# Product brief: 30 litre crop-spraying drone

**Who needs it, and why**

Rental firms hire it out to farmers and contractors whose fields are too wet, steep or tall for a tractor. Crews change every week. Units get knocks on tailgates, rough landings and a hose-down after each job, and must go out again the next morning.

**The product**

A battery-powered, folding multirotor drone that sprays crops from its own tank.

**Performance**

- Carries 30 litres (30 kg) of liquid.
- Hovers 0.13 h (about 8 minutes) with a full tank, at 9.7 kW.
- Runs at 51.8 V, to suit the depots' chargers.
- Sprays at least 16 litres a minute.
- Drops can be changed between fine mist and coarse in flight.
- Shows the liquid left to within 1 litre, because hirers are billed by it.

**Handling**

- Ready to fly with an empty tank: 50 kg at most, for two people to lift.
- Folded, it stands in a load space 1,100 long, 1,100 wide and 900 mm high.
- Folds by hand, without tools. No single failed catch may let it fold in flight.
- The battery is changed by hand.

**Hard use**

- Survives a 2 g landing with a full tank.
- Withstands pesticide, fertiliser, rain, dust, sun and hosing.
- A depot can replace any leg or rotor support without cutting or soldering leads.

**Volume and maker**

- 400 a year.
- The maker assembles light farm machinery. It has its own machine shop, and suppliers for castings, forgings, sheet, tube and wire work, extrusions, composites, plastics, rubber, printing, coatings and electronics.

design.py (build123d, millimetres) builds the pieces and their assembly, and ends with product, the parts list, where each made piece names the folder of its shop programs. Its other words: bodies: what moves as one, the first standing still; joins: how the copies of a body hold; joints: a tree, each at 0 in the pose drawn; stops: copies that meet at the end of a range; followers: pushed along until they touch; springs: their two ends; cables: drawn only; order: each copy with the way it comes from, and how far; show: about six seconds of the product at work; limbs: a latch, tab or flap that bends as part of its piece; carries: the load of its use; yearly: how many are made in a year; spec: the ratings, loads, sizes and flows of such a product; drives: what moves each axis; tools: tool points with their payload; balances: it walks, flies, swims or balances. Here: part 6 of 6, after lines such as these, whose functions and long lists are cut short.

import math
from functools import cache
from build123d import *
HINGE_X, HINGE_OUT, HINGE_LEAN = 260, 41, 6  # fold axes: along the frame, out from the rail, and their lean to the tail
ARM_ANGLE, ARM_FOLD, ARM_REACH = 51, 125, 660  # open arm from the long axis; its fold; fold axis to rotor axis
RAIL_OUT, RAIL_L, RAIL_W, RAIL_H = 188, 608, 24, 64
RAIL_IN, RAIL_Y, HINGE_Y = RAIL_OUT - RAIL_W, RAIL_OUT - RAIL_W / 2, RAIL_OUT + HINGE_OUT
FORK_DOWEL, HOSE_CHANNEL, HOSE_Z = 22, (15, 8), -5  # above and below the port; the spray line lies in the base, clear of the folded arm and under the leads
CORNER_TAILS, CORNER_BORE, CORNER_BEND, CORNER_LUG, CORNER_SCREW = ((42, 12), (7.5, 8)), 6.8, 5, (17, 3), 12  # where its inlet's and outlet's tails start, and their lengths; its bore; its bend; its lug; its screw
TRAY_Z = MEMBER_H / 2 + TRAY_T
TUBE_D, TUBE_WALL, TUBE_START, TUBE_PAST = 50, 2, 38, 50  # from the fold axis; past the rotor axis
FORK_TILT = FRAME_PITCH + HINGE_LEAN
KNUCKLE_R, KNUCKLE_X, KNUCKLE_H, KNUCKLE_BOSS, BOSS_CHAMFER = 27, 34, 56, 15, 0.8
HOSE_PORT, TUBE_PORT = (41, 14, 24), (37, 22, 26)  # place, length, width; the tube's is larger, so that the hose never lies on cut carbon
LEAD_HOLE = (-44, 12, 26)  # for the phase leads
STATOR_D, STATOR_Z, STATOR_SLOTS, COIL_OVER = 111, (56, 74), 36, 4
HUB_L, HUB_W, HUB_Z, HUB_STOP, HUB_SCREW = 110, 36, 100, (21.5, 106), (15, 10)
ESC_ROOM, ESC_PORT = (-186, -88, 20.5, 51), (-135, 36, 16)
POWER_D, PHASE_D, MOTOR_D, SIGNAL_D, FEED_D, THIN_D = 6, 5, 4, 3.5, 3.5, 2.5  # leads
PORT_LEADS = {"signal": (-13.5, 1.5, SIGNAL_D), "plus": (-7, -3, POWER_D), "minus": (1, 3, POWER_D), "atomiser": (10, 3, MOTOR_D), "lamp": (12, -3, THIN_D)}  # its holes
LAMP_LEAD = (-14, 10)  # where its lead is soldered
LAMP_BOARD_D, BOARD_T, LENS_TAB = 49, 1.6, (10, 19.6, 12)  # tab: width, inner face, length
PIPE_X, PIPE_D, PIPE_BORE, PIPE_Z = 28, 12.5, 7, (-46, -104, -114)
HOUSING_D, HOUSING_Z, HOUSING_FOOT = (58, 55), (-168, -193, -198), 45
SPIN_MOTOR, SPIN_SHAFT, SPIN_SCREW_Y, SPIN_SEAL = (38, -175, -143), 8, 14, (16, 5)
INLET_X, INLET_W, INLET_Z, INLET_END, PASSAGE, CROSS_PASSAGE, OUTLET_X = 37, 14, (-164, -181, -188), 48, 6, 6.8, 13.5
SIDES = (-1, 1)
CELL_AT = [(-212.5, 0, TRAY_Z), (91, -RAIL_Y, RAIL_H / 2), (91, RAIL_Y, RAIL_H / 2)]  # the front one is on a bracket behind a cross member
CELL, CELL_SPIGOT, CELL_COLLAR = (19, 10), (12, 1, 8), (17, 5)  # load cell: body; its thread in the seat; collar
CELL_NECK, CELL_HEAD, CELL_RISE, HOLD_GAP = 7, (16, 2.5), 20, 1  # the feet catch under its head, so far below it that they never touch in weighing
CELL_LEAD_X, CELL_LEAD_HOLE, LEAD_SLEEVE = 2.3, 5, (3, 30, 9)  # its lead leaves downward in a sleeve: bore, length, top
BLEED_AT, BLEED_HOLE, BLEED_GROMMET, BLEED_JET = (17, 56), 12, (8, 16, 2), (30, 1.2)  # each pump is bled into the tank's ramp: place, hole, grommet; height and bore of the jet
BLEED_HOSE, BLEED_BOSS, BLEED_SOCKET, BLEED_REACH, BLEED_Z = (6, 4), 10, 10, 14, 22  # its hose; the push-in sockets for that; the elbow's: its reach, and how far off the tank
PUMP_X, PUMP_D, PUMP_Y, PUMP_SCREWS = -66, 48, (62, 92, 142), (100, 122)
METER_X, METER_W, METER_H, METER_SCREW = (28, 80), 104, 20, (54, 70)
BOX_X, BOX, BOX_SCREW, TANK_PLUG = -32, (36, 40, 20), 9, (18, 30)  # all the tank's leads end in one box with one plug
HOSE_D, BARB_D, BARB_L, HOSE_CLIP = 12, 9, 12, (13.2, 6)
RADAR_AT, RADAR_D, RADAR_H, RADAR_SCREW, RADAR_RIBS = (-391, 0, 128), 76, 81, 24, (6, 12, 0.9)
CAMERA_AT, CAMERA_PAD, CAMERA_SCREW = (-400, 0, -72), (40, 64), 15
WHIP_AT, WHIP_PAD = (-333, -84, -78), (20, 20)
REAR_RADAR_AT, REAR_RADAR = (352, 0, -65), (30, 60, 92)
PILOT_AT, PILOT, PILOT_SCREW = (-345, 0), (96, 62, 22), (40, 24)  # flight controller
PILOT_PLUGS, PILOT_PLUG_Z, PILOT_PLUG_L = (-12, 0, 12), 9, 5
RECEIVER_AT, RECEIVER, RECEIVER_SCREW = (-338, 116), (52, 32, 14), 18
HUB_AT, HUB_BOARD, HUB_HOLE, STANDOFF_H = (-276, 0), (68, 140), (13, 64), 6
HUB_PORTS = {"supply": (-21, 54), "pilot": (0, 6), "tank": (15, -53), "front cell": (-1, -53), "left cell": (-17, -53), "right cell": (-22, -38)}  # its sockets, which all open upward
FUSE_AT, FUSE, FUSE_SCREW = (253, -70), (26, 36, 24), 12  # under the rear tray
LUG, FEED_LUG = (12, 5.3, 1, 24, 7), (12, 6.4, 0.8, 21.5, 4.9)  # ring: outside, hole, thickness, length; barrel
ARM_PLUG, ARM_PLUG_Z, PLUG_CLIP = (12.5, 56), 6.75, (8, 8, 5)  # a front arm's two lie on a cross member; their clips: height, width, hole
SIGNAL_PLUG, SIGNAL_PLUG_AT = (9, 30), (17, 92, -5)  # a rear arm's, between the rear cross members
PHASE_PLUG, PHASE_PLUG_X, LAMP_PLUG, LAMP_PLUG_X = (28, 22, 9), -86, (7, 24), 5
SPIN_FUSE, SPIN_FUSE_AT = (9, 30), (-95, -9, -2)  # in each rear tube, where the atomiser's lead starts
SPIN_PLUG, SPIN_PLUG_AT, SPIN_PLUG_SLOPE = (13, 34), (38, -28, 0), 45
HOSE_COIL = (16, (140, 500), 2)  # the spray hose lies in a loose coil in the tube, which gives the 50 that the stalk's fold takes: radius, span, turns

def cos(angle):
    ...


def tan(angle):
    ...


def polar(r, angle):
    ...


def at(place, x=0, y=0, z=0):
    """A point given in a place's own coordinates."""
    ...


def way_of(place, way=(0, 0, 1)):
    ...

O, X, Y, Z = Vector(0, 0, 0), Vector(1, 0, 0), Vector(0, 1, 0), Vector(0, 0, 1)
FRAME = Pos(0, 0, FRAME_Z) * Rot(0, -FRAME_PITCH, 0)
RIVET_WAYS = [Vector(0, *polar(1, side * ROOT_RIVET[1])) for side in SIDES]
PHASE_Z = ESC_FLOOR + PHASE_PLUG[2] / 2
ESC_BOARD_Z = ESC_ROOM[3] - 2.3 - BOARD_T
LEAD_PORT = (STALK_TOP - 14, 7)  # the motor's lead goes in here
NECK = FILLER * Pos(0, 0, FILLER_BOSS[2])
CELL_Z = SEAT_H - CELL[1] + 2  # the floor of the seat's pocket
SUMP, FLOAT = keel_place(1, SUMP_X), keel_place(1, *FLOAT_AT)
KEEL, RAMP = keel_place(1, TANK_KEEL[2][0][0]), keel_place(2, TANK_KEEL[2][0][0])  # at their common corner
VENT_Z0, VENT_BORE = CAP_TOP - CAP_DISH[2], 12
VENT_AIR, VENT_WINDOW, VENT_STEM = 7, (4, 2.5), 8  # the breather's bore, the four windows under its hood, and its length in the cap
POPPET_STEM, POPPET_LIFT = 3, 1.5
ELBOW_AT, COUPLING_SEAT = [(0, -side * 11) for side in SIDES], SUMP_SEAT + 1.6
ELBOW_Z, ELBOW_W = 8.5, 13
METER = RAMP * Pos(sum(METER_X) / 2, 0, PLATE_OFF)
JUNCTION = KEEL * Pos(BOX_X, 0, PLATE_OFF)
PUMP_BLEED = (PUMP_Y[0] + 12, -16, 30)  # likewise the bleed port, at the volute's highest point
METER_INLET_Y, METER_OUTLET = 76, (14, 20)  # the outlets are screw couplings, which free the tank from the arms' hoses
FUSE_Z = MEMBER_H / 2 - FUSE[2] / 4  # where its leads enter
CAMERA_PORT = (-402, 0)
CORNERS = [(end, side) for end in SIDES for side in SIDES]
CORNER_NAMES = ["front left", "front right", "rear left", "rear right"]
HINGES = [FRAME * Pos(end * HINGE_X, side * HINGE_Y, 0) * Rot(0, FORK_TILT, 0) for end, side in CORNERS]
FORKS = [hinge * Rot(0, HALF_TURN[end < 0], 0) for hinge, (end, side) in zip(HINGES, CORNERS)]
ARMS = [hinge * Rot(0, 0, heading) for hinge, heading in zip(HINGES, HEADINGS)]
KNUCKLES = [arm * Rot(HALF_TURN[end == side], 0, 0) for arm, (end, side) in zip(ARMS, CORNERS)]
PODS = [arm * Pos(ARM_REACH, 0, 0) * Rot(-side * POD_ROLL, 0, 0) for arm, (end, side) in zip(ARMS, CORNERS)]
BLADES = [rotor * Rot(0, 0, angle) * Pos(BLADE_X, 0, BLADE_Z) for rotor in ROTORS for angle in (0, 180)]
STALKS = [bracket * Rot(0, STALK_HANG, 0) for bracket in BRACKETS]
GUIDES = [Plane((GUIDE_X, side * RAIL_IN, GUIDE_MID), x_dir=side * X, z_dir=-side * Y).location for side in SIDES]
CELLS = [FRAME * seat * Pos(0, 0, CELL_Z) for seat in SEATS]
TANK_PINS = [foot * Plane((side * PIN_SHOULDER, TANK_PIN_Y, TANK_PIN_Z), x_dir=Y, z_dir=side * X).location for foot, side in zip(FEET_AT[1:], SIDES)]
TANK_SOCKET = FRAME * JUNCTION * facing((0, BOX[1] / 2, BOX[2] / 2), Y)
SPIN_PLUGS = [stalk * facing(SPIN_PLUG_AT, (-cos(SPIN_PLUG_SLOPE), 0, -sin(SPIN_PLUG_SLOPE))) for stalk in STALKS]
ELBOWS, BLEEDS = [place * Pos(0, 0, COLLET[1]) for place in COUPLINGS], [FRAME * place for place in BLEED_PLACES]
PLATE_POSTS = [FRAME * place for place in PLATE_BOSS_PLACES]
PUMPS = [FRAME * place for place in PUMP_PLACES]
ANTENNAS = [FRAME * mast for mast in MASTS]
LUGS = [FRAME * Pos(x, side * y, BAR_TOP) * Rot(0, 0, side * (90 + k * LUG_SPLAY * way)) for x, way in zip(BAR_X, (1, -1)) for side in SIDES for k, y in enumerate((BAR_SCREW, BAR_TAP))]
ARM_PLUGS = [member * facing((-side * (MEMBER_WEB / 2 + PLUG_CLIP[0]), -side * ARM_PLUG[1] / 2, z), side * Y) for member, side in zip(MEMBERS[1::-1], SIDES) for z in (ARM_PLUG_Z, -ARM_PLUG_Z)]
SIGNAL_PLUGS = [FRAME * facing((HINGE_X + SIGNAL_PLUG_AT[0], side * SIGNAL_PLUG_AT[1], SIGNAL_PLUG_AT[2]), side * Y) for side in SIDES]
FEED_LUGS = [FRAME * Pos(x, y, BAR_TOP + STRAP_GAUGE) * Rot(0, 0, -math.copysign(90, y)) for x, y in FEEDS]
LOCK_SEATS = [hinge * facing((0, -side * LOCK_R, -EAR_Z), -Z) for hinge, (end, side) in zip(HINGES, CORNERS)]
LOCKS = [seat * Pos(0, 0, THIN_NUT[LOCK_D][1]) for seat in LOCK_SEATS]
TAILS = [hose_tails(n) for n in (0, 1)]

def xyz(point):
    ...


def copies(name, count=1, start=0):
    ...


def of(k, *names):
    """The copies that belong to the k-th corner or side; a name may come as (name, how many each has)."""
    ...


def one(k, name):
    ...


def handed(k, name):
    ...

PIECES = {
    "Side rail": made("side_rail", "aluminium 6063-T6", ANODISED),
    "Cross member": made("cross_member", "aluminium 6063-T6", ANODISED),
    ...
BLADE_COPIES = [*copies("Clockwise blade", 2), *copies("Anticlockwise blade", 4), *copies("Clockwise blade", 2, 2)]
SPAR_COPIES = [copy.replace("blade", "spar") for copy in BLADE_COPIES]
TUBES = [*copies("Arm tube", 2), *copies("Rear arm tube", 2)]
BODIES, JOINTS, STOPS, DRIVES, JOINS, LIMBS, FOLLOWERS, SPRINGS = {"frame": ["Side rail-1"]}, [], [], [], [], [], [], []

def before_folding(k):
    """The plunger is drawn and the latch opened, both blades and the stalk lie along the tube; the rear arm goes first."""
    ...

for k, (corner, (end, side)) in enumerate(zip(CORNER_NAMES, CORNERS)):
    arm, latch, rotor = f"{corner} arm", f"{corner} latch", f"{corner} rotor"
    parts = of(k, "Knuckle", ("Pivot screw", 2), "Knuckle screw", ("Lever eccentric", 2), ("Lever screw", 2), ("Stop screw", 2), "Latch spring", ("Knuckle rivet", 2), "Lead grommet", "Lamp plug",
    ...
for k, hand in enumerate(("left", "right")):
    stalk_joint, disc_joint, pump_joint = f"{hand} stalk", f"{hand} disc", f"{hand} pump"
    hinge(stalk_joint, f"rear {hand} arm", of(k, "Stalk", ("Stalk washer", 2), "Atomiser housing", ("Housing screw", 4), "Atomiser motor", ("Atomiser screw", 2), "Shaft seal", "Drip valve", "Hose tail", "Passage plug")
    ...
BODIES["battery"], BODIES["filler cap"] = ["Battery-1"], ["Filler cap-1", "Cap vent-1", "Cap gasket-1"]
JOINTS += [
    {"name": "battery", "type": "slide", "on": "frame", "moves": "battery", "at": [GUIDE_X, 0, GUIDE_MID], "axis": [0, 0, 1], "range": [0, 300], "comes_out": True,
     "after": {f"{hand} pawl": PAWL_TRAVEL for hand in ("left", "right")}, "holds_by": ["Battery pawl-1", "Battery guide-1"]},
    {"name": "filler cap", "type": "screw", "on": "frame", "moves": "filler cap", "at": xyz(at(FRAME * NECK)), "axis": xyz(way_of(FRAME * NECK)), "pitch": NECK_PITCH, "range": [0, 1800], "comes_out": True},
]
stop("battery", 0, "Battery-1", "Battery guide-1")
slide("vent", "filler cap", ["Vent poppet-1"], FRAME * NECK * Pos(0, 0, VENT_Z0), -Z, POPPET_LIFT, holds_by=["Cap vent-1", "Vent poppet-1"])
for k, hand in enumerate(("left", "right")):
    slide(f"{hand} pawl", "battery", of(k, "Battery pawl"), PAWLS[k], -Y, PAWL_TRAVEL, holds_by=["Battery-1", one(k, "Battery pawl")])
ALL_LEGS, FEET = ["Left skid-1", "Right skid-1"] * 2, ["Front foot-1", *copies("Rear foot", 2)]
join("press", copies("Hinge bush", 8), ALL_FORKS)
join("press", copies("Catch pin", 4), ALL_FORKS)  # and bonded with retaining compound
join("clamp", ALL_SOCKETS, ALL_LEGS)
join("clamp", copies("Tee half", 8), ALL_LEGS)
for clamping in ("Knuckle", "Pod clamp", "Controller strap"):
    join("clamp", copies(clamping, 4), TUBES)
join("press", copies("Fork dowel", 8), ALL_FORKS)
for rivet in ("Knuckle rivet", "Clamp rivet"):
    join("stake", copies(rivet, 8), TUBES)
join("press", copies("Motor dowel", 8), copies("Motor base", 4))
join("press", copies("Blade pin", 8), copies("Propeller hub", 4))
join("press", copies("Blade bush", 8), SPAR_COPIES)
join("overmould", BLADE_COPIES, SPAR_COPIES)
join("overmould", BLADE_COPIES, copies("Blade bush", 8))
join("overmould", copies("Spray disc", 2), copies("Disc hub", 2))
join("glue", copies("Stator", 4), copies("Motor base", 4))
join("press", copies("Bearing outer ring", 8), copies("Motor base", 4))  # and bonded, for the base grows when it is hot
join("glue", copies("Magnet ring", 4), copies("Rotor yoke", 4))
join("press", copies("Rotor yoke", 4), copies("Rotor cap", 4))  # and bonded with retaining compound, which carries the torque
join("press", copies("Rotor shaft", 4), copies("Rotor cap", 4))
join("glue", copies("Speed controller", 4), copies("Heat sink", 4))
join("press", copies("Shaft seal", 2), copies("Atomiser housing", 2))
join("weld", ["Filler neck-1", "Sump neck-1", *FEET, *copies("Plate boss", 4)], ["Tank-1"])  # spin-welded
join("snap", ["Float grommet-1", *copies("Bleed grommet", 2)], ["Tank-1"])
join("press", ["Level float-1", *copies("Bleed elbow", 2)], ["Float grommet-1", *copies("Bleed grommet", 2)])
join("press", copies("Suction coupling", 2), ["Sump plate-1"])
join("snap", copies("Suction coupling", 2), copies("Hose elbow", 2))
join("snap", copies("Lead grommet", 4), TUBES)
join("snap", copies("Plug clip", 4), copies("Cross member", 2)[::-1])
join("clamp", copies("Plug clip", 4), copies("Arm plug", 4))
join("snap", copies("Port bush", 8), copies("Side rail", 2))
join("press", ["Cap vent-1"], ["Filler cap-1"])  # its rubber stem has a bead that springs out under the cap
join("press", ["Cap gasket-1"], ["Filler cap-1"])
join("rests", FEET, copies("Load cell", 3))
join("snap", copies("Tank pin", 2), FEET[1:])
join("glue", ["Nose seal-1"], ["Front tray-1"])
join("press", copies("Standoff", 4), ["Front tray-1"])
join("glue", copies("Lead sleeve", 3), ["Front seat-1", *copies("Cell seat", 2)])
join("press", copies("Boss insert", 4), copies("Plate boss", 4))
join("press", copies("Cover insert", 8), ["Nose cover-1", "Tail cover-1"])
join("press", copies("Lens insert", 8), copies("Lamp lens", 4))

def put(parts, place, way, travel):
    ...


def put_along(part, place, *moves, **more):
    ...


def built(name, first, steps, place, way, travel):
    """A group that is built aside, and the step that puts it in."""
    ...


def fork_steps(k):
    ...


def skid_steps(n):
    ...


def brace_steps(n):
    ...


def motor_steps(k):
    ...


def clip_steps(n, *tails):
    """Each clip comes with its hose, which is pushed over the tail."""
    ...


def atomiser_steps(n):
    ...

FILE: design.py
def arm_steps(k):
    """The controller comes with its leads. They are drawn through tube and knuckle, and plugged to the motor before its heat sink closes the tray."""
    pod, root, corner = PODS[k], KNUCKLES[k], CORNER_NAMES[k]
    pair = lambda name, place, way, travel: [put(one(2 * k + n, name), place, side * way, travel) for n, side in enumerate(SIDES)]
    guide = [put(one(k, "Spring screw"), root, Y, 15), put(one(k, "Spring nut"), root, -Y, 15)]
    steps = [put(one(k, "Knuckle"), root, -X, 75), *[put(one(2 * k + n, "Knuckle rivet"), root, way, 25) for n, way in enumerate(RIVET_WAYS)], put(one(k, "Knuckle screw"), root, Z, 50),
             put(one(k, "Pod clamp"), pod, X, 105), *pair("Clamp rivet", pod, Y, 20), put(of(k, ("Clamp screw", 3)), pod, -Y, 30),
             put(one(k, "Controller tray"), pod, Z, 20), put(one(k, "Controller strap"), pod, -Z, 55), put(of(k, ("Strap screw", 4)), pod, -Z, 60), *motor_steps(k), put(one(k, "Phase plug"), pod, Z, 25),
             put(one(k, "Lead grommet"), pod, Z, 25), *([put(one(k - 2, "Atomiser fuse"), pod, X, 170)] if k > 1 else []), put(one(k, "Lamp plug"), pod, X, 60),
             *built(f"{corner} controller", one(k, "Heat sink"), [put(one(k, "Speed controller"), pod, -Z, 25)], pod, Z, 70), put(of(k, ("Sink screw", 4)), pod, Z, 30),
             *[put(of(2 * k + n, ("Side screw", 2)), pod, side * Y, 15) for n, side in enumerate(SIDES)],
             put(one(k, "Lamp board"), pod, X, 15), *built(f"{corner} lens", one(k, "Lamp lens"), pair("Lens insert", pod, Y, 8), pod, X, 20), *pair("Lamp screw", pod, Y, 15),
             *(atomiser_steps(k - 2) if k > 1 else []), put(one(k, "Latch spring"), root, Y, 30), *built(f"{corner} lever", one(k, "Latch lever"), guide, root, Y, 40),
             *pair("Lever eccentric", root, Z, 10), *pair("Lever screw", root, Z, 25), *pair("Stop screw", root, Z, 15)]
    lock = [put(one(k, "Lock nut"), LOCKS[k], -Z, 25)]
    return [*built(f"{corner} arm", TUBES[k], steps, root, -Y, 110), *pair("Pivot screw", HINGES[k], Z, 35),
            {"group": f"{corner} lock", "steps": [{"put": of(k, "Lock body", "Lock plunger")}, *lock]}, put(f"@{corner} lock", LOCKS[k], Z, 30)]


def blade_steps(n):
    """The bush is pressed into the spar, and the blade is moulded over both."""
    place = BLADES[n]
    return built(f"blade {n + 1}", SPAR_COPIES[n], [put(one(n, "Blade bush"), place, -Z, 20), put(BLADE_COPIES[n], place, Z, 30)], place, Z, 25)


def propeller_steps(k):
    pod, washers = PODS[k], of(k, ("Blade washer", 4))
    return [*built(f"{CORNER_NAMES[k]} hub", one(k, "Propeller hub"), [put(of(k, ("Blade pin", 2)), pod, -Z, 35)], pod, Z, 15), put(of(k, ("Hub screw", 4)), pod, Z, 35), put(washers[::2], pod, Z, 25),
            *blade_steps(2 * k), *blade_steps(2 * k + 1), put(washers[1::2], pod, Z, 10), put(of(k, ("Blade wave washer", 2)), pod, Z, 10), put(one(k, "Hub plate"), pod, Z, 10),
            put(of(k, ("Blade screw", 2)), pod, Z, 25)]


def tank_steps():
    sump, down = FRAME * SUMP, way_of(KEEL) + way_of(RAMP)
    pumps = [*[put([handed(n, "pump"), handed(n, "impeller")], FRAME * KEEL, Z, 20) for n in (0, 1)], put("Junction box-1", FRAME * KEEL, Z, 20), put(copies("Pump screw", 6), FRAME * KEEL, -Z, 15),
             put("Flowmeter-1", FRAME * RAMP, Z, 20), put(copies("Pump screw", 2, 6), FRAME * RAMP, -Z, 15)]
    union = [*built("sump", "Sump plate-1", [put(copies("Suction coupling", 2), sump, Z, 18)], sump, Z, 20), put("Sump cap-1", sump, Z, 25), put(copies("Hose elbow", 2), sump, Z, 20)]
    steps = [put("Filler neck-1", FRAME * NECK, Z, 20), put("Sump neck-1", sump, Z, 20), put(FEET, Location(), -Z, 15),
             *[put(one(n, name), place, Z, 15) for n, place in enumerate(PLATE_POSTS) for name in ("Plate boss", "Boss insert")], put("Float grommet-1", FRAME * FLOAT, Z, 12), put("Level float-1", FRAME * FLOAT, Z, 55),
             put(copies("Bleed grommet", 2), FRAME * RAMP, Z, 12), *built("pumps", "Pump plate-1", pumps, FRAME, down.normalized(), 40), *[put(one(n, "Plate screw"), place, Z, 15) for n, place in enumerate(PLATE_POSTS)],
             put(copies("Bleed elbow", 2), FRAME * RAMP, Z, 45), put("Strainer-1", sump, Z, 60), put("Sump O-ring-1", sump, Z, 10), *union, *clip_steps(0, 0, 1, 2, 3), *clip_steps(1, 0, 1, 2, 3)]
    lid = [put("Cap gasket-1", FRAME * NECK, -Z, 25), put(["Cap vent-1", "Vent poppet-1"], FRAME * NECK, Z, 20)]
    # tipped forward, it is hooked onto the front cell; then its rear is lowered, pinned and plugged
    tip = {"at": xyz(at(CELLS[0], -CELL_HEAD[0] / 2, 0, CELL[1] + CELL_RISE)), "axis": [0, -1, 0], "angle": 3}
    return [{"group": "tank", "steps": [{"put": ["Tank-1"]}, *steps]}, put_along("@tank", Location(), 15 * X, 420 * Z, turn=tip),
            *[put(one(n, "Tank pin"), place, Z, 32) for n, place in enumerate(TANK_PINS)], put("Tank plug-1", TANK_SOCKET, Z, 10), *built("cap", "Filler cap-1", lid, FRAME * NECK, Z, 30)]


def tray_steps():
    front = [put(copies("Standoff", 4), FRAME, -Z, 15), put(["Flight controller-1", "Receiver-1", "Hub board-1"], FRAME, Z, 20),
             put(copies("Unit screw", 6), FRAME, -Z, 15), put(copies("Board screw", 4), FRAME, Z, 40), put("Nose seal-1", FRAME, Z, 10)]
    rear = [put("Fuse holder-1", FRAME, -Z, 10), put(copies("Fuse screw", 2), FRAME, Z, 15), put(copies("Insulator", 4), FRAME, Z, 15), put(copies("Insulator nut", 4), FRAME, -Z, 15),
            put(copies("Bus bar", 2), FRAME, Z, 10), put("Battery socket-1", FRAME, Z, 30), put(copies("Unit screw", 2, 6), FRAME, -Z, 15), put([*copies("Cable lug", 8)[1::2], *copies("Feed lug", 2)], FRAME, Z, 20),
            put(copies("Feed washer", 2), FRAME, Z, 10), put([*copies("Lug screw", 4), *copies("Feed screw", 2)], FRAME, Z, 25)]
    plugs = [put_along(one(n, name), FRAME, -14 * SIDES[n // 2] * X, -60 * Z) for name in ("Plug clip", "Arm plug") for n in range(4)]
    arms = [*plugs, put(copies("Signal plug", 2), FRAME, -Z, 40), put(copies("Cable lug", 8)[::2], FRAME, Z, 20), put(copies("Bar screw", 4), FRAME, Z, 25)]
    return [*built("front tray", "Front tray-1", front, FRAME, Z, 20), *built("rear tray", "Rear tray-1", rear, FRAME, Z, 40), put(copies("Tray screw", 8), FRAME, Z, 15), *arms,
            put("Bar hood-1", FRAME, Z, 60), put(copies("Hood screw", 2), FRAME, Z, 45),
            put("Front seat-1", FRAME, X, 15), put(copies("Heel screw", 2), FRAME, X, 25), put(copies("Cell seat", 2), FRAME, Z, 10), put(copies("Seat screw", 4), FRAME, Z, 40),
            put(copies("Lead sleeve", 3), FRAME, Z, 55), put(copies("Load cell", 3), Location(), Z, 20),
            *[step for n, place in enumerate(GUIDES) for step in (put(one(n, "Battery guide"), place, Z, 15), put(of(n, ("Guide screw", 2)), place, Z, 65))]]


def cover_steps():
    nose = [put(copies("Cover insert", 4), FRAME, -Z, 15), put("Front radar-1", FRAME, Z, 15), put(copies("Sensor screw", 3), FRAME, -Z, 110)]
    tail = [put(copies("Cover insert", 4, 4), FRAME, -Z, 40), put(copies("Antenna", 2), Location(), Z, 15), put(copies("Sensor screw", 4, 7), Location(), -Z, 100)]
    chin = [put(["Camera-1", "Whip aerial-1"], FRAME, -Z, 15), put([*copies("Sensor screw", 2, 3), "Aerial nut-1"], FRAME, Z, 115)]
    belly = [put("Rear radar-1", FRAME, -Z, 15), put(copies("Sensor screw", 2, 5), FRAME, Z, 80)]
    return [*built("nose", "Nose cover-1", nose, FRAME, Z, 60), *built("tail", "Tail cover-1", tail, FRAME, Z, 110), put(copies("Cover screw", 8), FRAME, -Z, 20),
            *built("chin", "Chin cover-1", chin, FRAME, -Z, 75), *built("belly", "Belly cover-1", belly, FRAME, -Z, 50), put(copies("Well screw", 8), FRAME, -Z, 60)]


ORDER = [{"put": ["Side rail-1"]}, put(copies("Cross member", 4), FRAME, Y, 20), put("Side rail-2", FRAME, Y, 20), *[put(copies("Port bush", 8)[n::2], FRAME, side * Y, 10) for n, side in enumerate(SIDES)]]
for stage, count in ((fork_steps, 4), (skid_steps, 2), (brace_steps, 2), (arm_steps, 4)):
    ORDER += [step for k in range(count) for step in stage(k)]
ORDER += [*tray_steps(), *cover_steps(), *tank_steps(), *[step for k in range(4) for step in propeller_steps(k)], put(["Battery-1", *copies("Battery pawl", 2)], Location(), Z, 330)]


def on(body, place, *points):
    return [(body, at(place, *point)) for point in points]


def in_frame(side, *points):
    """Points in the frame's coordinates, on its left or right side."""
    return on("frame", FRAME, *[(x, side * y, z) for x, y, z in points])


def lead(d, finish, *runs):
    """A cable or hose through corner points; each corner is rounded to three diameters, as far as there is room."""
    points = [point for run in runs for point in run]
    spans = [b - a for (_, a), (_, b) in zip(points, points[1:])]
    bends = [a.get_angle(b) for a, b in zip(spans, spans[1:])]
    wanted = [0, *[d * max(3.1 * tan(bend / 2), 0.6 * (bend > 0.1)) for bend in bends], 0]
    room = [min(1, span.length / max(a + b, 1)) for span, a, b in zip(spans, wanted, wanted[1:])]
    through = [(*points[0], spans[0])]
    for k in range(1, len(spans)):
        (body, corner), reach = points[k], wanted[k] * min(room[k - 1], room[k])
        for way, span in zip(SIDES, spans[k - 1:]):
            if ((point := corner + span.normalized() * way * reach) - through[-1][1]).length > d / 2:
                through.append((body, point, span))
    through[len(through) - ((points[-1][1] - through[-1][1]).length < d / 2):] = [(*points[-1], spans[-1])]
    return {"d": d, "finish": finish, "through": [[body, xyz(point), xyz(way.normalized())] for body, point, way in through]}


RED, DARK, PALE, BLUE = "red rubber", "black rubber", "#e4e2da plastic", "#b9d3e6 plastic"
LANE = {"power": 3.1, "signal": 7.8, "upper": 8.4, "thin": 9.8}  # heights in the rail's duct
DUCT_OUT = RAIL_Y + 6.4  # beside the way of the socket bolts' key
PLUG_Z, PILOT_SIDE = TRAY_Z + PILOT_PLUG_Z, PILOT[0] / 2 + PILOT_PLUG_L
HUB_TOP = TRAY_Z + STANDOFF_H + BOARD_T + 2.5


def duct(side, end, z, shifts=(0, 0)):
    """Into the rail at one end's inner port, along its duct, and back into the frame at the other end; each turn may lie off its port's middle."""
    (start, stop), run = [way * end * HINGE_X + shift for way, shift in zip((1, -1), shifts)], end * (HINGE_X - 34)
    return in_frame(side, (start, RAIL_Y + 3, z), (run, DUCT_OUT, z), (-run, DUCT_OUT, z), (stop, RAIL_Y + 3, z))


def through_grommet(k, name, z):
    """From the height z in the tube up to the speed controller."""
    x, y, _ = PORT_LEADS[name]
    return on(f"{CORNER_NAMES[k]} arm", PODS[k], *[(ESC_PORT[0] + x, y, height) for height in (z, ESC_BOARD_Z)])


def down_the_arm(k, name, finish, start, port, knuckle, *onward):
    """In one length from inside the frame, through the rail's ports and between the pivots, to the speed controller; port is its (x, z) there, knuckle its (y, z)."""
    (end, side), lane = CORNERS[k], 5.5 * (name == "signal")
    mouth = in_frame(side, (end * HINGE_X + port[0], RAIL_IN - 4, port[1]), (end * HINGE_X + port[0], RAIL_OUT + 2, port[1]))
    tube = [(0, *knuckle), (KNUCKLE_X, *knuckle), *onward, (HOSE_COIL[1][0], PORT_LEADS[name][1], lane)]
    return lead(PORT_LEADS[name][2], finish, start, mouth, on(f"{CORNER_NAMES[k]} arm", ARMS[k], *tube), through_grommet(k, name, lane))


def at_plug(place, *reaches):
    return on("frame", place, *[(0, 0, reach) for reach in reaches])


def from_lug(k, pole):
    return on("frame", LUGS[4 * pole + 2 * (k % 2) + (k < 2)], (LUG[3], 0, LUG[4] / 2), (LUG[3] + 8, 0, LUG[4] / 2))


def from_pilot(end, side):
    """From the flight controller's socket for an arm, down through the front tray."""
    plug, x = PILOT_AT[0] + PILOT_PLUGS[1 + (end > 0)], 3.3 * end - HINGE_X
    return in_frame(side, (plug, PILOT_SIDE, PLUG_Z), (plug, 84 - 4 * end, PLUG_Z), (-280, 90 - 4 * end, PLUG_Z), (x, 112, PLUG_Z), (x, 132, LANE["upper"]))


def front_arm_leads(k):
    """Its pair comes from the bars through the other side's rail, and is plugged on a cross member, under the chin cover; its signal lead is plugged at the flight controller."""
    side, leads = SIDES[k], []
    for pole, (name, finish) in enumerate((("plus", RED), ("minus", DARK))):
        way, plug = 1 - 2 * pole, ARM_PLUGS[2 * k + pole]
        z, x = way * LANE["power"], at(FRAME.inverse() * plug).X
        drop = [[(249, 116, 46), (HINGE_X - 6.3, 124, z)], [(320, 98, 46), (302, 134, 46), (246, 130, 46), (244, 126, z), (HINGE_X - 6.3, 152, z)]][pole]
        leads += [lead(POWER_D, finish, from_lug(1 - k, pole), in_frame(-side, *drop), duct(-side, 1, z, (-6.3, 3.5)), in_frame(-side, (3.5 - HINGE_X, 100, z), (x, 56, z)), at_plug(plug, -12, 0)),
                  down_the_arm(k, name, finish, [*at_plug(plug, ARM_PLUG[1], ARM_PLUG[1] + 8), *in_frame(side, (x, 56, 3 * z), (-3.2 - HINGE_X, 100, 3 * z), (-3.2 - HINGE_X, 132, z))],
                               (-3.2, z), (0, z), (86, -2.4 * way, 2.4 * way))]
    return [*leads, down_the_arm(k, "signal", DARK, from_pilot(-1, side), (-3.3, LANE["upper"]), (0, LANE["upper"]))]


def rear_arm_leads(k):
    """Its pair is screwed to the bars, and lies above the spray line; its signal lead is plugged under the belly cover."""
    side, plug, z, x = SIDES[k % 2], SIGNAL_PLUGS[k % 2], LANE["upper"], HINGE_X + SIGNAL_PLUG_AT[0]
    leads = [down_the_arm(k, name, finish, [*from_lug(k, pole), *in_frame(side, *drop)], (6.3 * pole, 4), (side * off, 5), (100, -off * (side < 0), off * (side > 0)))
             for pole, (name, finish, off, drop) in enumerate((("plus", RED, 3.3, [(268, 116, 46), (HINGE_X, 120, 4)]), ("minus", DARK, -3.3, [(274, 122, 50), (HINGE_X + 6.3, 134, 4)])))]
    turn_back = in_frame(side, (HINGE_X - 3.3, 152, z), (x, 141, 18), (x, SIGNAL_PLUG_AT[1] - 22, 18))
    return [*leads, lead(SIGNAL_D, DARK, from_pilot(1, side), duct(side, -1, z, (3.3, -3.3)), turn_back, at_plug(plug, -22, 0)),
            down_the_arm(k, "signal", DARK, [*at_plug(plug, SIGNAL_PLUG[1], SIGNAL_PLUG[1] + 6), *in_frame(side, (x - 3, 144, z))], (3.3, z), (0, 10.5), (100, 0, 10.5))]


def arm_leads(k):
    arm, pod = f"{CORNER_NAMES[k]} arm", PODS[k]
    leads, near, far = (front_arm_leads if k < 2 else rear_arm_leads)(k), PHASE_PLUG_X - PHASE_PLUG[0] / 2, PHASE_PLUG_X + PHASE_PLUG[0] / 2
    for y in (-7, 0, 7):
        leads += [lead(PHASE_D, DARK, on(arm, pod, (near - 16, y, ESC_BOARD_Z), (near - 16, y, PHASE_Z), (near, y, PHASE_Z))),
                  lead(PHASE_D, DARK, on(arm, pod, (far, y, PHASE_Z), (far + 8, y, PHASE_Z), (LEAD_HOLE[0], y, 36), (LEAD_HOLE[0], y, STATOR_Z[0] - COIL_OVER)))]
    return [*leads, lead(THIN_D, DARK, through_grommet(k, "lamp", 11)[::-1], on(arm, pod, (-80, *LAMP_LEAD), (LAMP_PLUG_X, *LAMP_LEAD))),
            lead(THIN_D, DARK, on(arm, pod, (LAMP_PLUG_X + LAMP_PLUG[1], *LAMP_LEAD), (TUBE_PAST, *LAMP_LEAD)))]


def at_box(x, *reaches):
    """Into the junction box, by its front or rear face; x is -1 or 1, each reach is (out from that face, y)."""
    return on("frame", FRAME * JUNCTION, *[(x * (BOX[0] / 2 + out), y, 5) for out, y in reaches])


def spray_lines(n):
    side, hand, pod, pump, x = SIDES[n], ("left", "right")[n], PODS[n + 2], PUMPS[n], HOSE_PORT[0]
    arm, stalk_body, (r, (start, end), turns), (fuse, *beside) = f"rear {hand} arm", f"{hand} stalk", HOSE_COIL, SPIN_FUSE_AT
    tail = lambda k, *reaches: on("frame" if k < 6 else stalk_body, TAILS[n][k], *[(0, 0, reach) for reach in reaches])
    suction = lead(HOSE_D, PALE, tail(0, 1), tail(1, PUMP_Y[0] - abs(ELBOW_AT[n][1]), 1))
    delivery = lead(HOSE_D, PALE, tail(2, 1, 23), tail(3, 26, 1))
    bleed = lead(BLEED_HOSE[0], PALE, on("frame", pump, *[(-side * (PUMP_BLEED[2] + reach), *PUMP_BLEED[:2]) for reach in (-BLEED_SOCKET, 8)]),
                 on("frame", BLEEDS[n], *[(reach - BLEED_REACH, 0, BLEED_Z) for reach in (-11, BLEED_SOCKET)]))
    riser = lead(HOSE_D, BLUE, on("frame", FRAME * METER, *[(METER_OUTLET[0], -side * (METER_W + reach), METER_H / 2) for reach in (METER_OUTLET[1], RAIL_OUT - METER_W - 6)]),
                 in_frame(side, (HINGE_X - 108, RAIL_OUT + 13, -62)), tail(4, 32, 1))
    # the feed leaves the hinge's elbow toward the fold axis, and makes one bend about it
    coil = [(start + (end - start) * step / (6 * turns), *polar(r, 60 * step - 90)) for step in range(6 * turns + 1)]
    feed = lead(HOSE_D, BLUE, tail(5, 1, CORNER_TAILS[1][1] - 1), on(arm, ARMS[n + 2], (0, 0, HOSE_Z / cos(FORK_TILT)), (KNUCKLE_X, 0, -8), (71, 0, -14), *coil),
                on(arm, pod, (-100, 4.5, -14), (-30, 4.5, 14), (x, 4.5, 14), (x, 4.5, -58)), tail(6, 16, 1))
    link = lead(HOSE_D, PALE, tail(7, 1, 16), tail(8, 16, 1))
    spinner = [lead(MOTOR_D, DARK, through_grommet(n + 2, "atomiser", 4)[::-1], on(arm, pod, (fuse - 8, *beside), (fuse, *beside))),
               lead(MOTOR_D, DARK, on(arm, pod, (fuse + SPIN_FUSE[1], *beside), (x, -8, beside[1]), (x, -8, -42), (x + 8, -28, -42)), on(stalk_body, SPIN_PLUGS[n], (0, 0, -10), (0, 0, 0))),
               lead(MOTOR_D, DARK, on(stalk_body, SPIN_PLUGS[n], (0, 0, SPIN_PLUG[1]), (0, 0, SPIN_PLUG[1] + 6)), on(stalk_body, STALKS[n], (0, -26, LEAD_PORT[0]), (0, 0, LEAD_PORT[0]), (0, 0, SPIN_MOTOR[2])))]
    motor = lead(MOTOR_D, DARK, on("frame", pump, *[(-side * reach, PUMP_Y[2] - 5, 0) for reach in (PUMP_D / 2, PUMP_D / 2 + 16)]), at_box(1, (12, -side * 98), (12, -side * 13), (0, -side * 13)))
    cell = lead(THIN_D, DARK, in_frame(side, *[(CELL_AT[1][0] + CELL_LEAD_X, RAIL_Y, z) for z in (RAIL_H / 2 + CELL_Z - CELL_SPIGOT[2], -LANE["thin"])], (0, DUCT_OUT, -LANE["thin"])),
                duct(side, 1, -LANE["thin"])[2:], in_frame(side, (-HINGE_X, 156, -LANE["thin"]), (-HINGE_X - 12, 128, -LANE["thin"]), (-HINGE_X - 12, 118, 56)), into_hub(f"{hand} cell", 62))
    return [suction, delivery, bleed, riser, feed, link, *spinner, motor, cell]


def into_hub(port, z, pole=0):
    x, y = HUB_PORTS[port]
    return on("frame", FRAME, *[(HUB_AT[0] + x, y + 2.5 * pole, height) for height in (z, HUB_TOP)])


def under_the_member(y):
    """Under the front cross member, where drips fall off, and on toward the left rail."""
    x = y - 33.75 - HINGE_X
    return x, in_frame(-1, (-220, y, -38), (x, y, -38), (x, 104, -20))


def up_to_hub(y, z, port):
    """It rises beside the front arms' leads."""
    x, start = under_the_member(y)
    x = math.copysign(12, x + HINGE_X) - HINGE_X
    return [*start[:-1], *in_frame(-1, (x, 106, -24), (x, 110, z)), *into_hub(port, z + 4)]


def from_block(x, *ys):
    """Out of the fuse block's inner end."""
    return in_frame(-1, *[(FUSE_AT[0] + x, y, FUSE_Z) for y in (-FUSE_AT[1] - FUSE[1] / 2, *ys)])


def tank_leads():
    """Flowmeter and float end in the junction box, like the pumps. From its plug the signals go to the hub board, and each pump's lead through the left rail to a fuse of its own."""
    leads = [lead(THIN_D, DARK, on("frame", FRAME * FLOAT, (0, 0, 8), (0, 0, 18)), at_box(-1, (44, -50), (14, -8), (0, -8))),
             lead(SIGNAL_D, DARK, on("frame", FRAME * METER, *[((METER_X[0] - METER_X[1]) / 2 - reach, 0, METER_H / 2) for reach in (0, 14)]), at_box(1, (10, 0), (0, 0)))]
    for k in (-1, 0, 1):
        shift, end, z = k * (MOTOR_D + 0.5), BOX[1] / 2 + TANK_PLUG[1], -LANE["signal"]
        x, start = under_the_member(36 + shift)
        off = x + HINGE_X
        fused = [*start, *in_frame(-1, (x, 140, z)), *duct(-1, -1, z, (off, -off)), *in_frame(-1, (HINGE_X - off, 108, z), (HINGE_X - off, 34, z)), *from_block(-4 * off, 34)[::-1]]
        onward = fused if k < 1 else up_to_hub(36 + shift, 58, "tank")
        leads.append(lead(MOTOR_D, DARK, on("frame", FRAME * JUNCTION, (shift, end, BOX[2] / 2), (shift, end + 10 + shift, BOX[2] / 2)), at_box(-1, (6, 54 + shift), (90, 54 + shift)),
                          in_frame(-1, (-194, 46 + shift, -166), (-193, 36 + shift, -20), (-210, 36 + shift, -20)), onward))
    return leads


def supply_leads():
    """From the bus bars to the fuse block; from there the avionics' pair runs in the right rail."""
    starts = [on("frame", lug, (FEED_LUG[3], 0, FEED_LUG[4] / 2), (FEED_LUG[3] + 5, 0, FEED_LUG[4] / 2)) for lug in FEED_LUGS]
    to_block = lambda x: in_frame(-1, *[(FUSE_AT[0] + x, y, z) for y, z in ((108, 34), (110, FUSE_Z), (FUSE[1] / 2 - FUSE_AT[1], FUSE_Z))])
    leads = [lead(FEED_D, RED, starts[0], in_frame(1, (268, 10, 49), (264, 6, 42), (265, -4, 34), (265, -44, 34)), to_block(-4)),
             lead(FEED_D, DARK, starts[1], in_frame(-1, (310, 12, 46), (310, 26, 33), (264, 50, 33)), to_block(4))]
    for pole, finish in zip(SIDES, (RED, DARK)):
        x, z = HINGE_X + 2 * pole, -LANE["signal"]
        leads.append(lead(THIN_D, finish, from_block(2 * pole, 0), in_frame(1, (x, 108, z)), duct(1, 1, z, (2 * pole, 2 * pole)), in_frame(1, (x - 2 * HINGE_X, 158, z), (-247, 142 + 2 * pole, z), (-247, 132 + 2 * pole, 66)), into_hub("supply", 70, pole)))
    return leads

def sensor_leads():
    nose, (rx, ry), rear = PILOT_AT[0] - PILOT[1] / 2 - PILOT_PLUG_L, RECEIVER_AT, RECEIVER_AT[0] + RECEIVER[0] / 2
    plug, z, thin, low = PILOT_AT[0] + PILOT_PLUGS[0], -LANE["signal"], LANE["thin"], TRAY_Z + RECEIVER[2] / 2
    leads = [
        lead(SIGNAL_D, DARK, in_frame(1, RADAR_AT, (RADAR_AT[0], 0, 92), (-412, -24, 70), (-412, -24, PLUG_Z), (nose, -24, PLUG_Z))),
        lead(SIGNAL_D, DARK, in_frame(1, CAMERA_AT, (CAMERA_PORT[0], 0, PLUG_Z), (nose, 0, PLUG_Z))),
        lead(SIGNAL_D, DARK, in_frame(1, (rx - RECEIVER[0] / 2, ry - 8, low), (-378, ry - 8, low), (-384, 66, PLUG_Z), (-402, 48, PLUG_Z), (-400, 24, PLUG_Z), (nose, 24, PLUG_Z))),
        lead(MOTOR_D, DARK, in_frame(-1, (plug, PILOT_SIDE, PLUG_Z), (plug, 68, PLUG_Z), (plug + 10, 68, 68)), into_hub("pilot", 68)),
        lead(SIGNAL_D, DARK, in_frame(1, REAR_RADAR_AT, (REAR_RADAR_AT[0], 0, -38), (HINGE_X, 24, -38), (HINGE_X, 100, z)), duct(1, 1, z),
             in_frame(1, (-HINGE_X, 150, z), (-249, 124, z), (-249, 114, 46), (-284, 94, 46), (plug, 94, PLUG_Z), (plug, PILOT_SIDE, PLUG_Z))),
        lead(THIN_D, DARK, in_frame(1, (*WHIP_AT[:2], WHIP_AT[2] + 7), (*WHIP_AT[:2], 0), (-372, -40, 12), (CAMERA_PORT[0], 6, 12), (CAMERA_PORT[0], 6, 58), (rx - 12, ry, 60), (rx - 12, ry, TRAY_Z + RECEIVER[2]))),
        lead(THIN_D, DARK, in_frame(-1, *[(CELL_AT[0][0] + CELL_LEAD_X, 0, z) for z in (TRAY_Z + CELL_Z - CELL_SPIGOT[2], -38)]), up_to_hub(24, 54, "front cell")),
    ]
    for side, mast in zip(SIDES, ANTENNAS):
        onward = [(-296, 104, 62), (-300, -100, 62), (-294, -ry + 8, low), (rear, -ry + 8, low)] if side < 0 else [(-290, ry + 8, low), (rear, ry + 8, low)]
        leads.append(lead(THIN_D, DARK, on("frame", mast, (0, 0, 0), (0, 0, -24)), in_frame(side, (270, 148, 42), (HINGE_X, 158, thin)), duct(side, 1, thin), in_frame(side, (-HINGE_X, 142, thin), (-HINGE_X - 4, 138, 42), *onward)))
    return leads


# Supply rails
# 51.8 V from the battery (190 A in loaded hover, 560 A for seconds at the drives' peak): socket, copper straps, two bus bars. The pack's own board guards this rail; pulling the pack isolates everything.
#   Each rotor motor: its speed controller (150 A), fed by a red and a black 10 mm2 lead from the bars, a front one through two plugs; three 6 mm2 phase leads; a CAN lead from the flight controller.
#   Each arm lamp: 12 V 70 mA from its speed controller.
#   Each atomiser motor: own driver, 51.8 V 5 A through a 7.5 A fuse, and CAN, from the rear speed controller. Its disc holds 15000 rpm up to 3 L/min, for a fine mist, and 5000 rpm at full flow, for coarse drops.
#   Each pump: own driver, 2.3 A, 6.4 A at its peak, through a 10 A fuse of its own in the fuse block, a two-core 1 mm2 lead in the left rail and the tank's plug; its speed is set by the hub board.
#   Avionics: a 5 A fuse in that block, 0.75 mm2 in the right rail, and the hub board's four 100 V converters. They share no fuse, lead or board with the pumps' current.
#   The hub board also measures this rail, and reports it on CAN: the flight controller turns home when the pack runs low.
# 12 V 1 A from the first: flight controller and receiver (0.67 A), and the hub board itself with float and three load cells. From the second: the front radar, 0.5 A.
# From the third: rear radar (0.25 A), and the flowmeter through 0.5 A. From the fourth: the camera with its lights, 0.83 A. Radars and camera get theirs by way of the flight controller's sockets.
# The pale and blue ones are the spray hoses, spiral-reinforced polyurethane 12 x 9, simplified; and the pumps' two bleed hoses, 6 x 4
CABLES = [*[cable for k in range(4) for cable in arm_leads(k)], *spray_lines(0), *spray_lines(1), *tank_leads(), *supply_leads(), *sensor_leads()]

STOWED = {joint: angle for k in (0, 1) for joint, angle in before_folding(k).items() if not joint.endswith("arm")}
RUNNING = [*[f"{corner} rotor" for corner in CORNER_NAMES], *[f"{hand} {unit}" for hand in ("left", "right") for unit in ("pump", "disc")]]
SWINGS = [{f"{pair} {hand} arm": angle for hand in ("left", "right")} for pair, angle in (("rear", ARM_FOLD), ("front", ARM_FOLD), ("front", 0), ("rear", 0))]
SHOW = [*[{"move": move, "seconds": 0.5} for move in (STOWED, *SWINGS, {joint: 360 * (joint in RUNNING) for joint in STOWED})],
        {"light": True, "seconds": 0.3}, {"move": {joint: 2160 for joint in RUNNING}, "seconds": 3.2, "steady": True}]

# The tank bears its head of liquid at 2 g, and what its breather holds. A rotor lifts 34 kg at most, and each blade pulls with 5.9 kN at full speed, 6.3 in an overshoot.
LOADS = [{"in": "Tank-1", "bar": 0.09}, {"in": "Filler cap-1", "bar": 0.04}, {"on": "Propeller hub-1", "newtons": 340, "way": xyz(way_of(PODS[0])), "at": xyz(at(PODS[0], z=HUB_Z))},
         {"on": "Clockwise blade-1", "newtons": 6300, "way": xyz(way_of(BLADES[0], X)), "at": xyz(at(BLADES[0], 60))}]
# A pump gives 11 L/min at 2 bar, of which its bleed takes 0.9. The drip valve's poppet is inside it and left out; the plug of the atomiser's cross passage is set in sealant
PASSAGES = [(0.09, at(FRAME * SUMP, z=-40), at(ELBOWS[0], BARB_L + 6, 0, ELBOW_Z), 5), (2, at(TAILS[0][4], z=CORNER_TAILS[0][1] - 2), at(TAILS[0][5], z=CORNER_TAILS[1][1] - 2), 5),
            (2, at(STALKS[0], PIPE_X, 0, PIPE_Z[0] + 14), at(STALKS[0], PIPE_X, 0, PIPE_Z[2] + 2), 5), (2, at(STALKS[0], INLET_X, 0, INLET_Z[0] + 8), at(STALKS[0], OUTLET_X, 0, HOUSING_Z[2] + 2), 5),
            (2, at(BLEEDS[0], 2 - BLEED_REACH, 0, BLEED_Z), at(BLEEDS[0], z=3 - BLEED_JET[0]), 3)]
FLOWS = [{"of": "water", "bar": bar, "in": xyz(inlet), "out": xyz(outlet), "bore": bore} for bar, inlet, outlet, bore in PASSAGES]
FLOWS += [{"of": "air", "bar": 0.02, "in": xyz(at(FRAME * NECK, 22, 0, VENT_Z0 + VENT_WINDOW[1] / 2)), "out": xyz(at(FRAME * NECK, 8, 0, VENT_Z0 - VENT_STEM - 6)), "bore": 1,
           "open": {"vent": POPPET_LIFT}, "shut": {"vent": 0}}]

product = {
    "name": "M30 crop sprayer",
    "yearly": 400,
    "pieces": PIECES,
    "bodies": BODIES,
    "joins": JOINS,
    "joints": JOINTS,
    "stops": STOPS,
    "limbs": LIMBS,
    "followers": FOLLOWERS,
    "springs": SPRINGS,
    "drives": DRIVES,
    "balances": True,
    "tools": [{"on": "Tank-1", "at": xyz(at(FRAME, -30, 0, 40)), "payload_kg": 30}],
    "cables": CABLES,
    "order": ORDER,
    "show": SHOW,
    "carries": [{"on": ["Tank-1"], "newtons": 295}],
    "spec": {"size": [None, None, 775], "grams": 39100, "volts": 51.8, "watts": 9700, "run_hours": 0.13, "loads": LOADS, "flows": FLOWS},
}
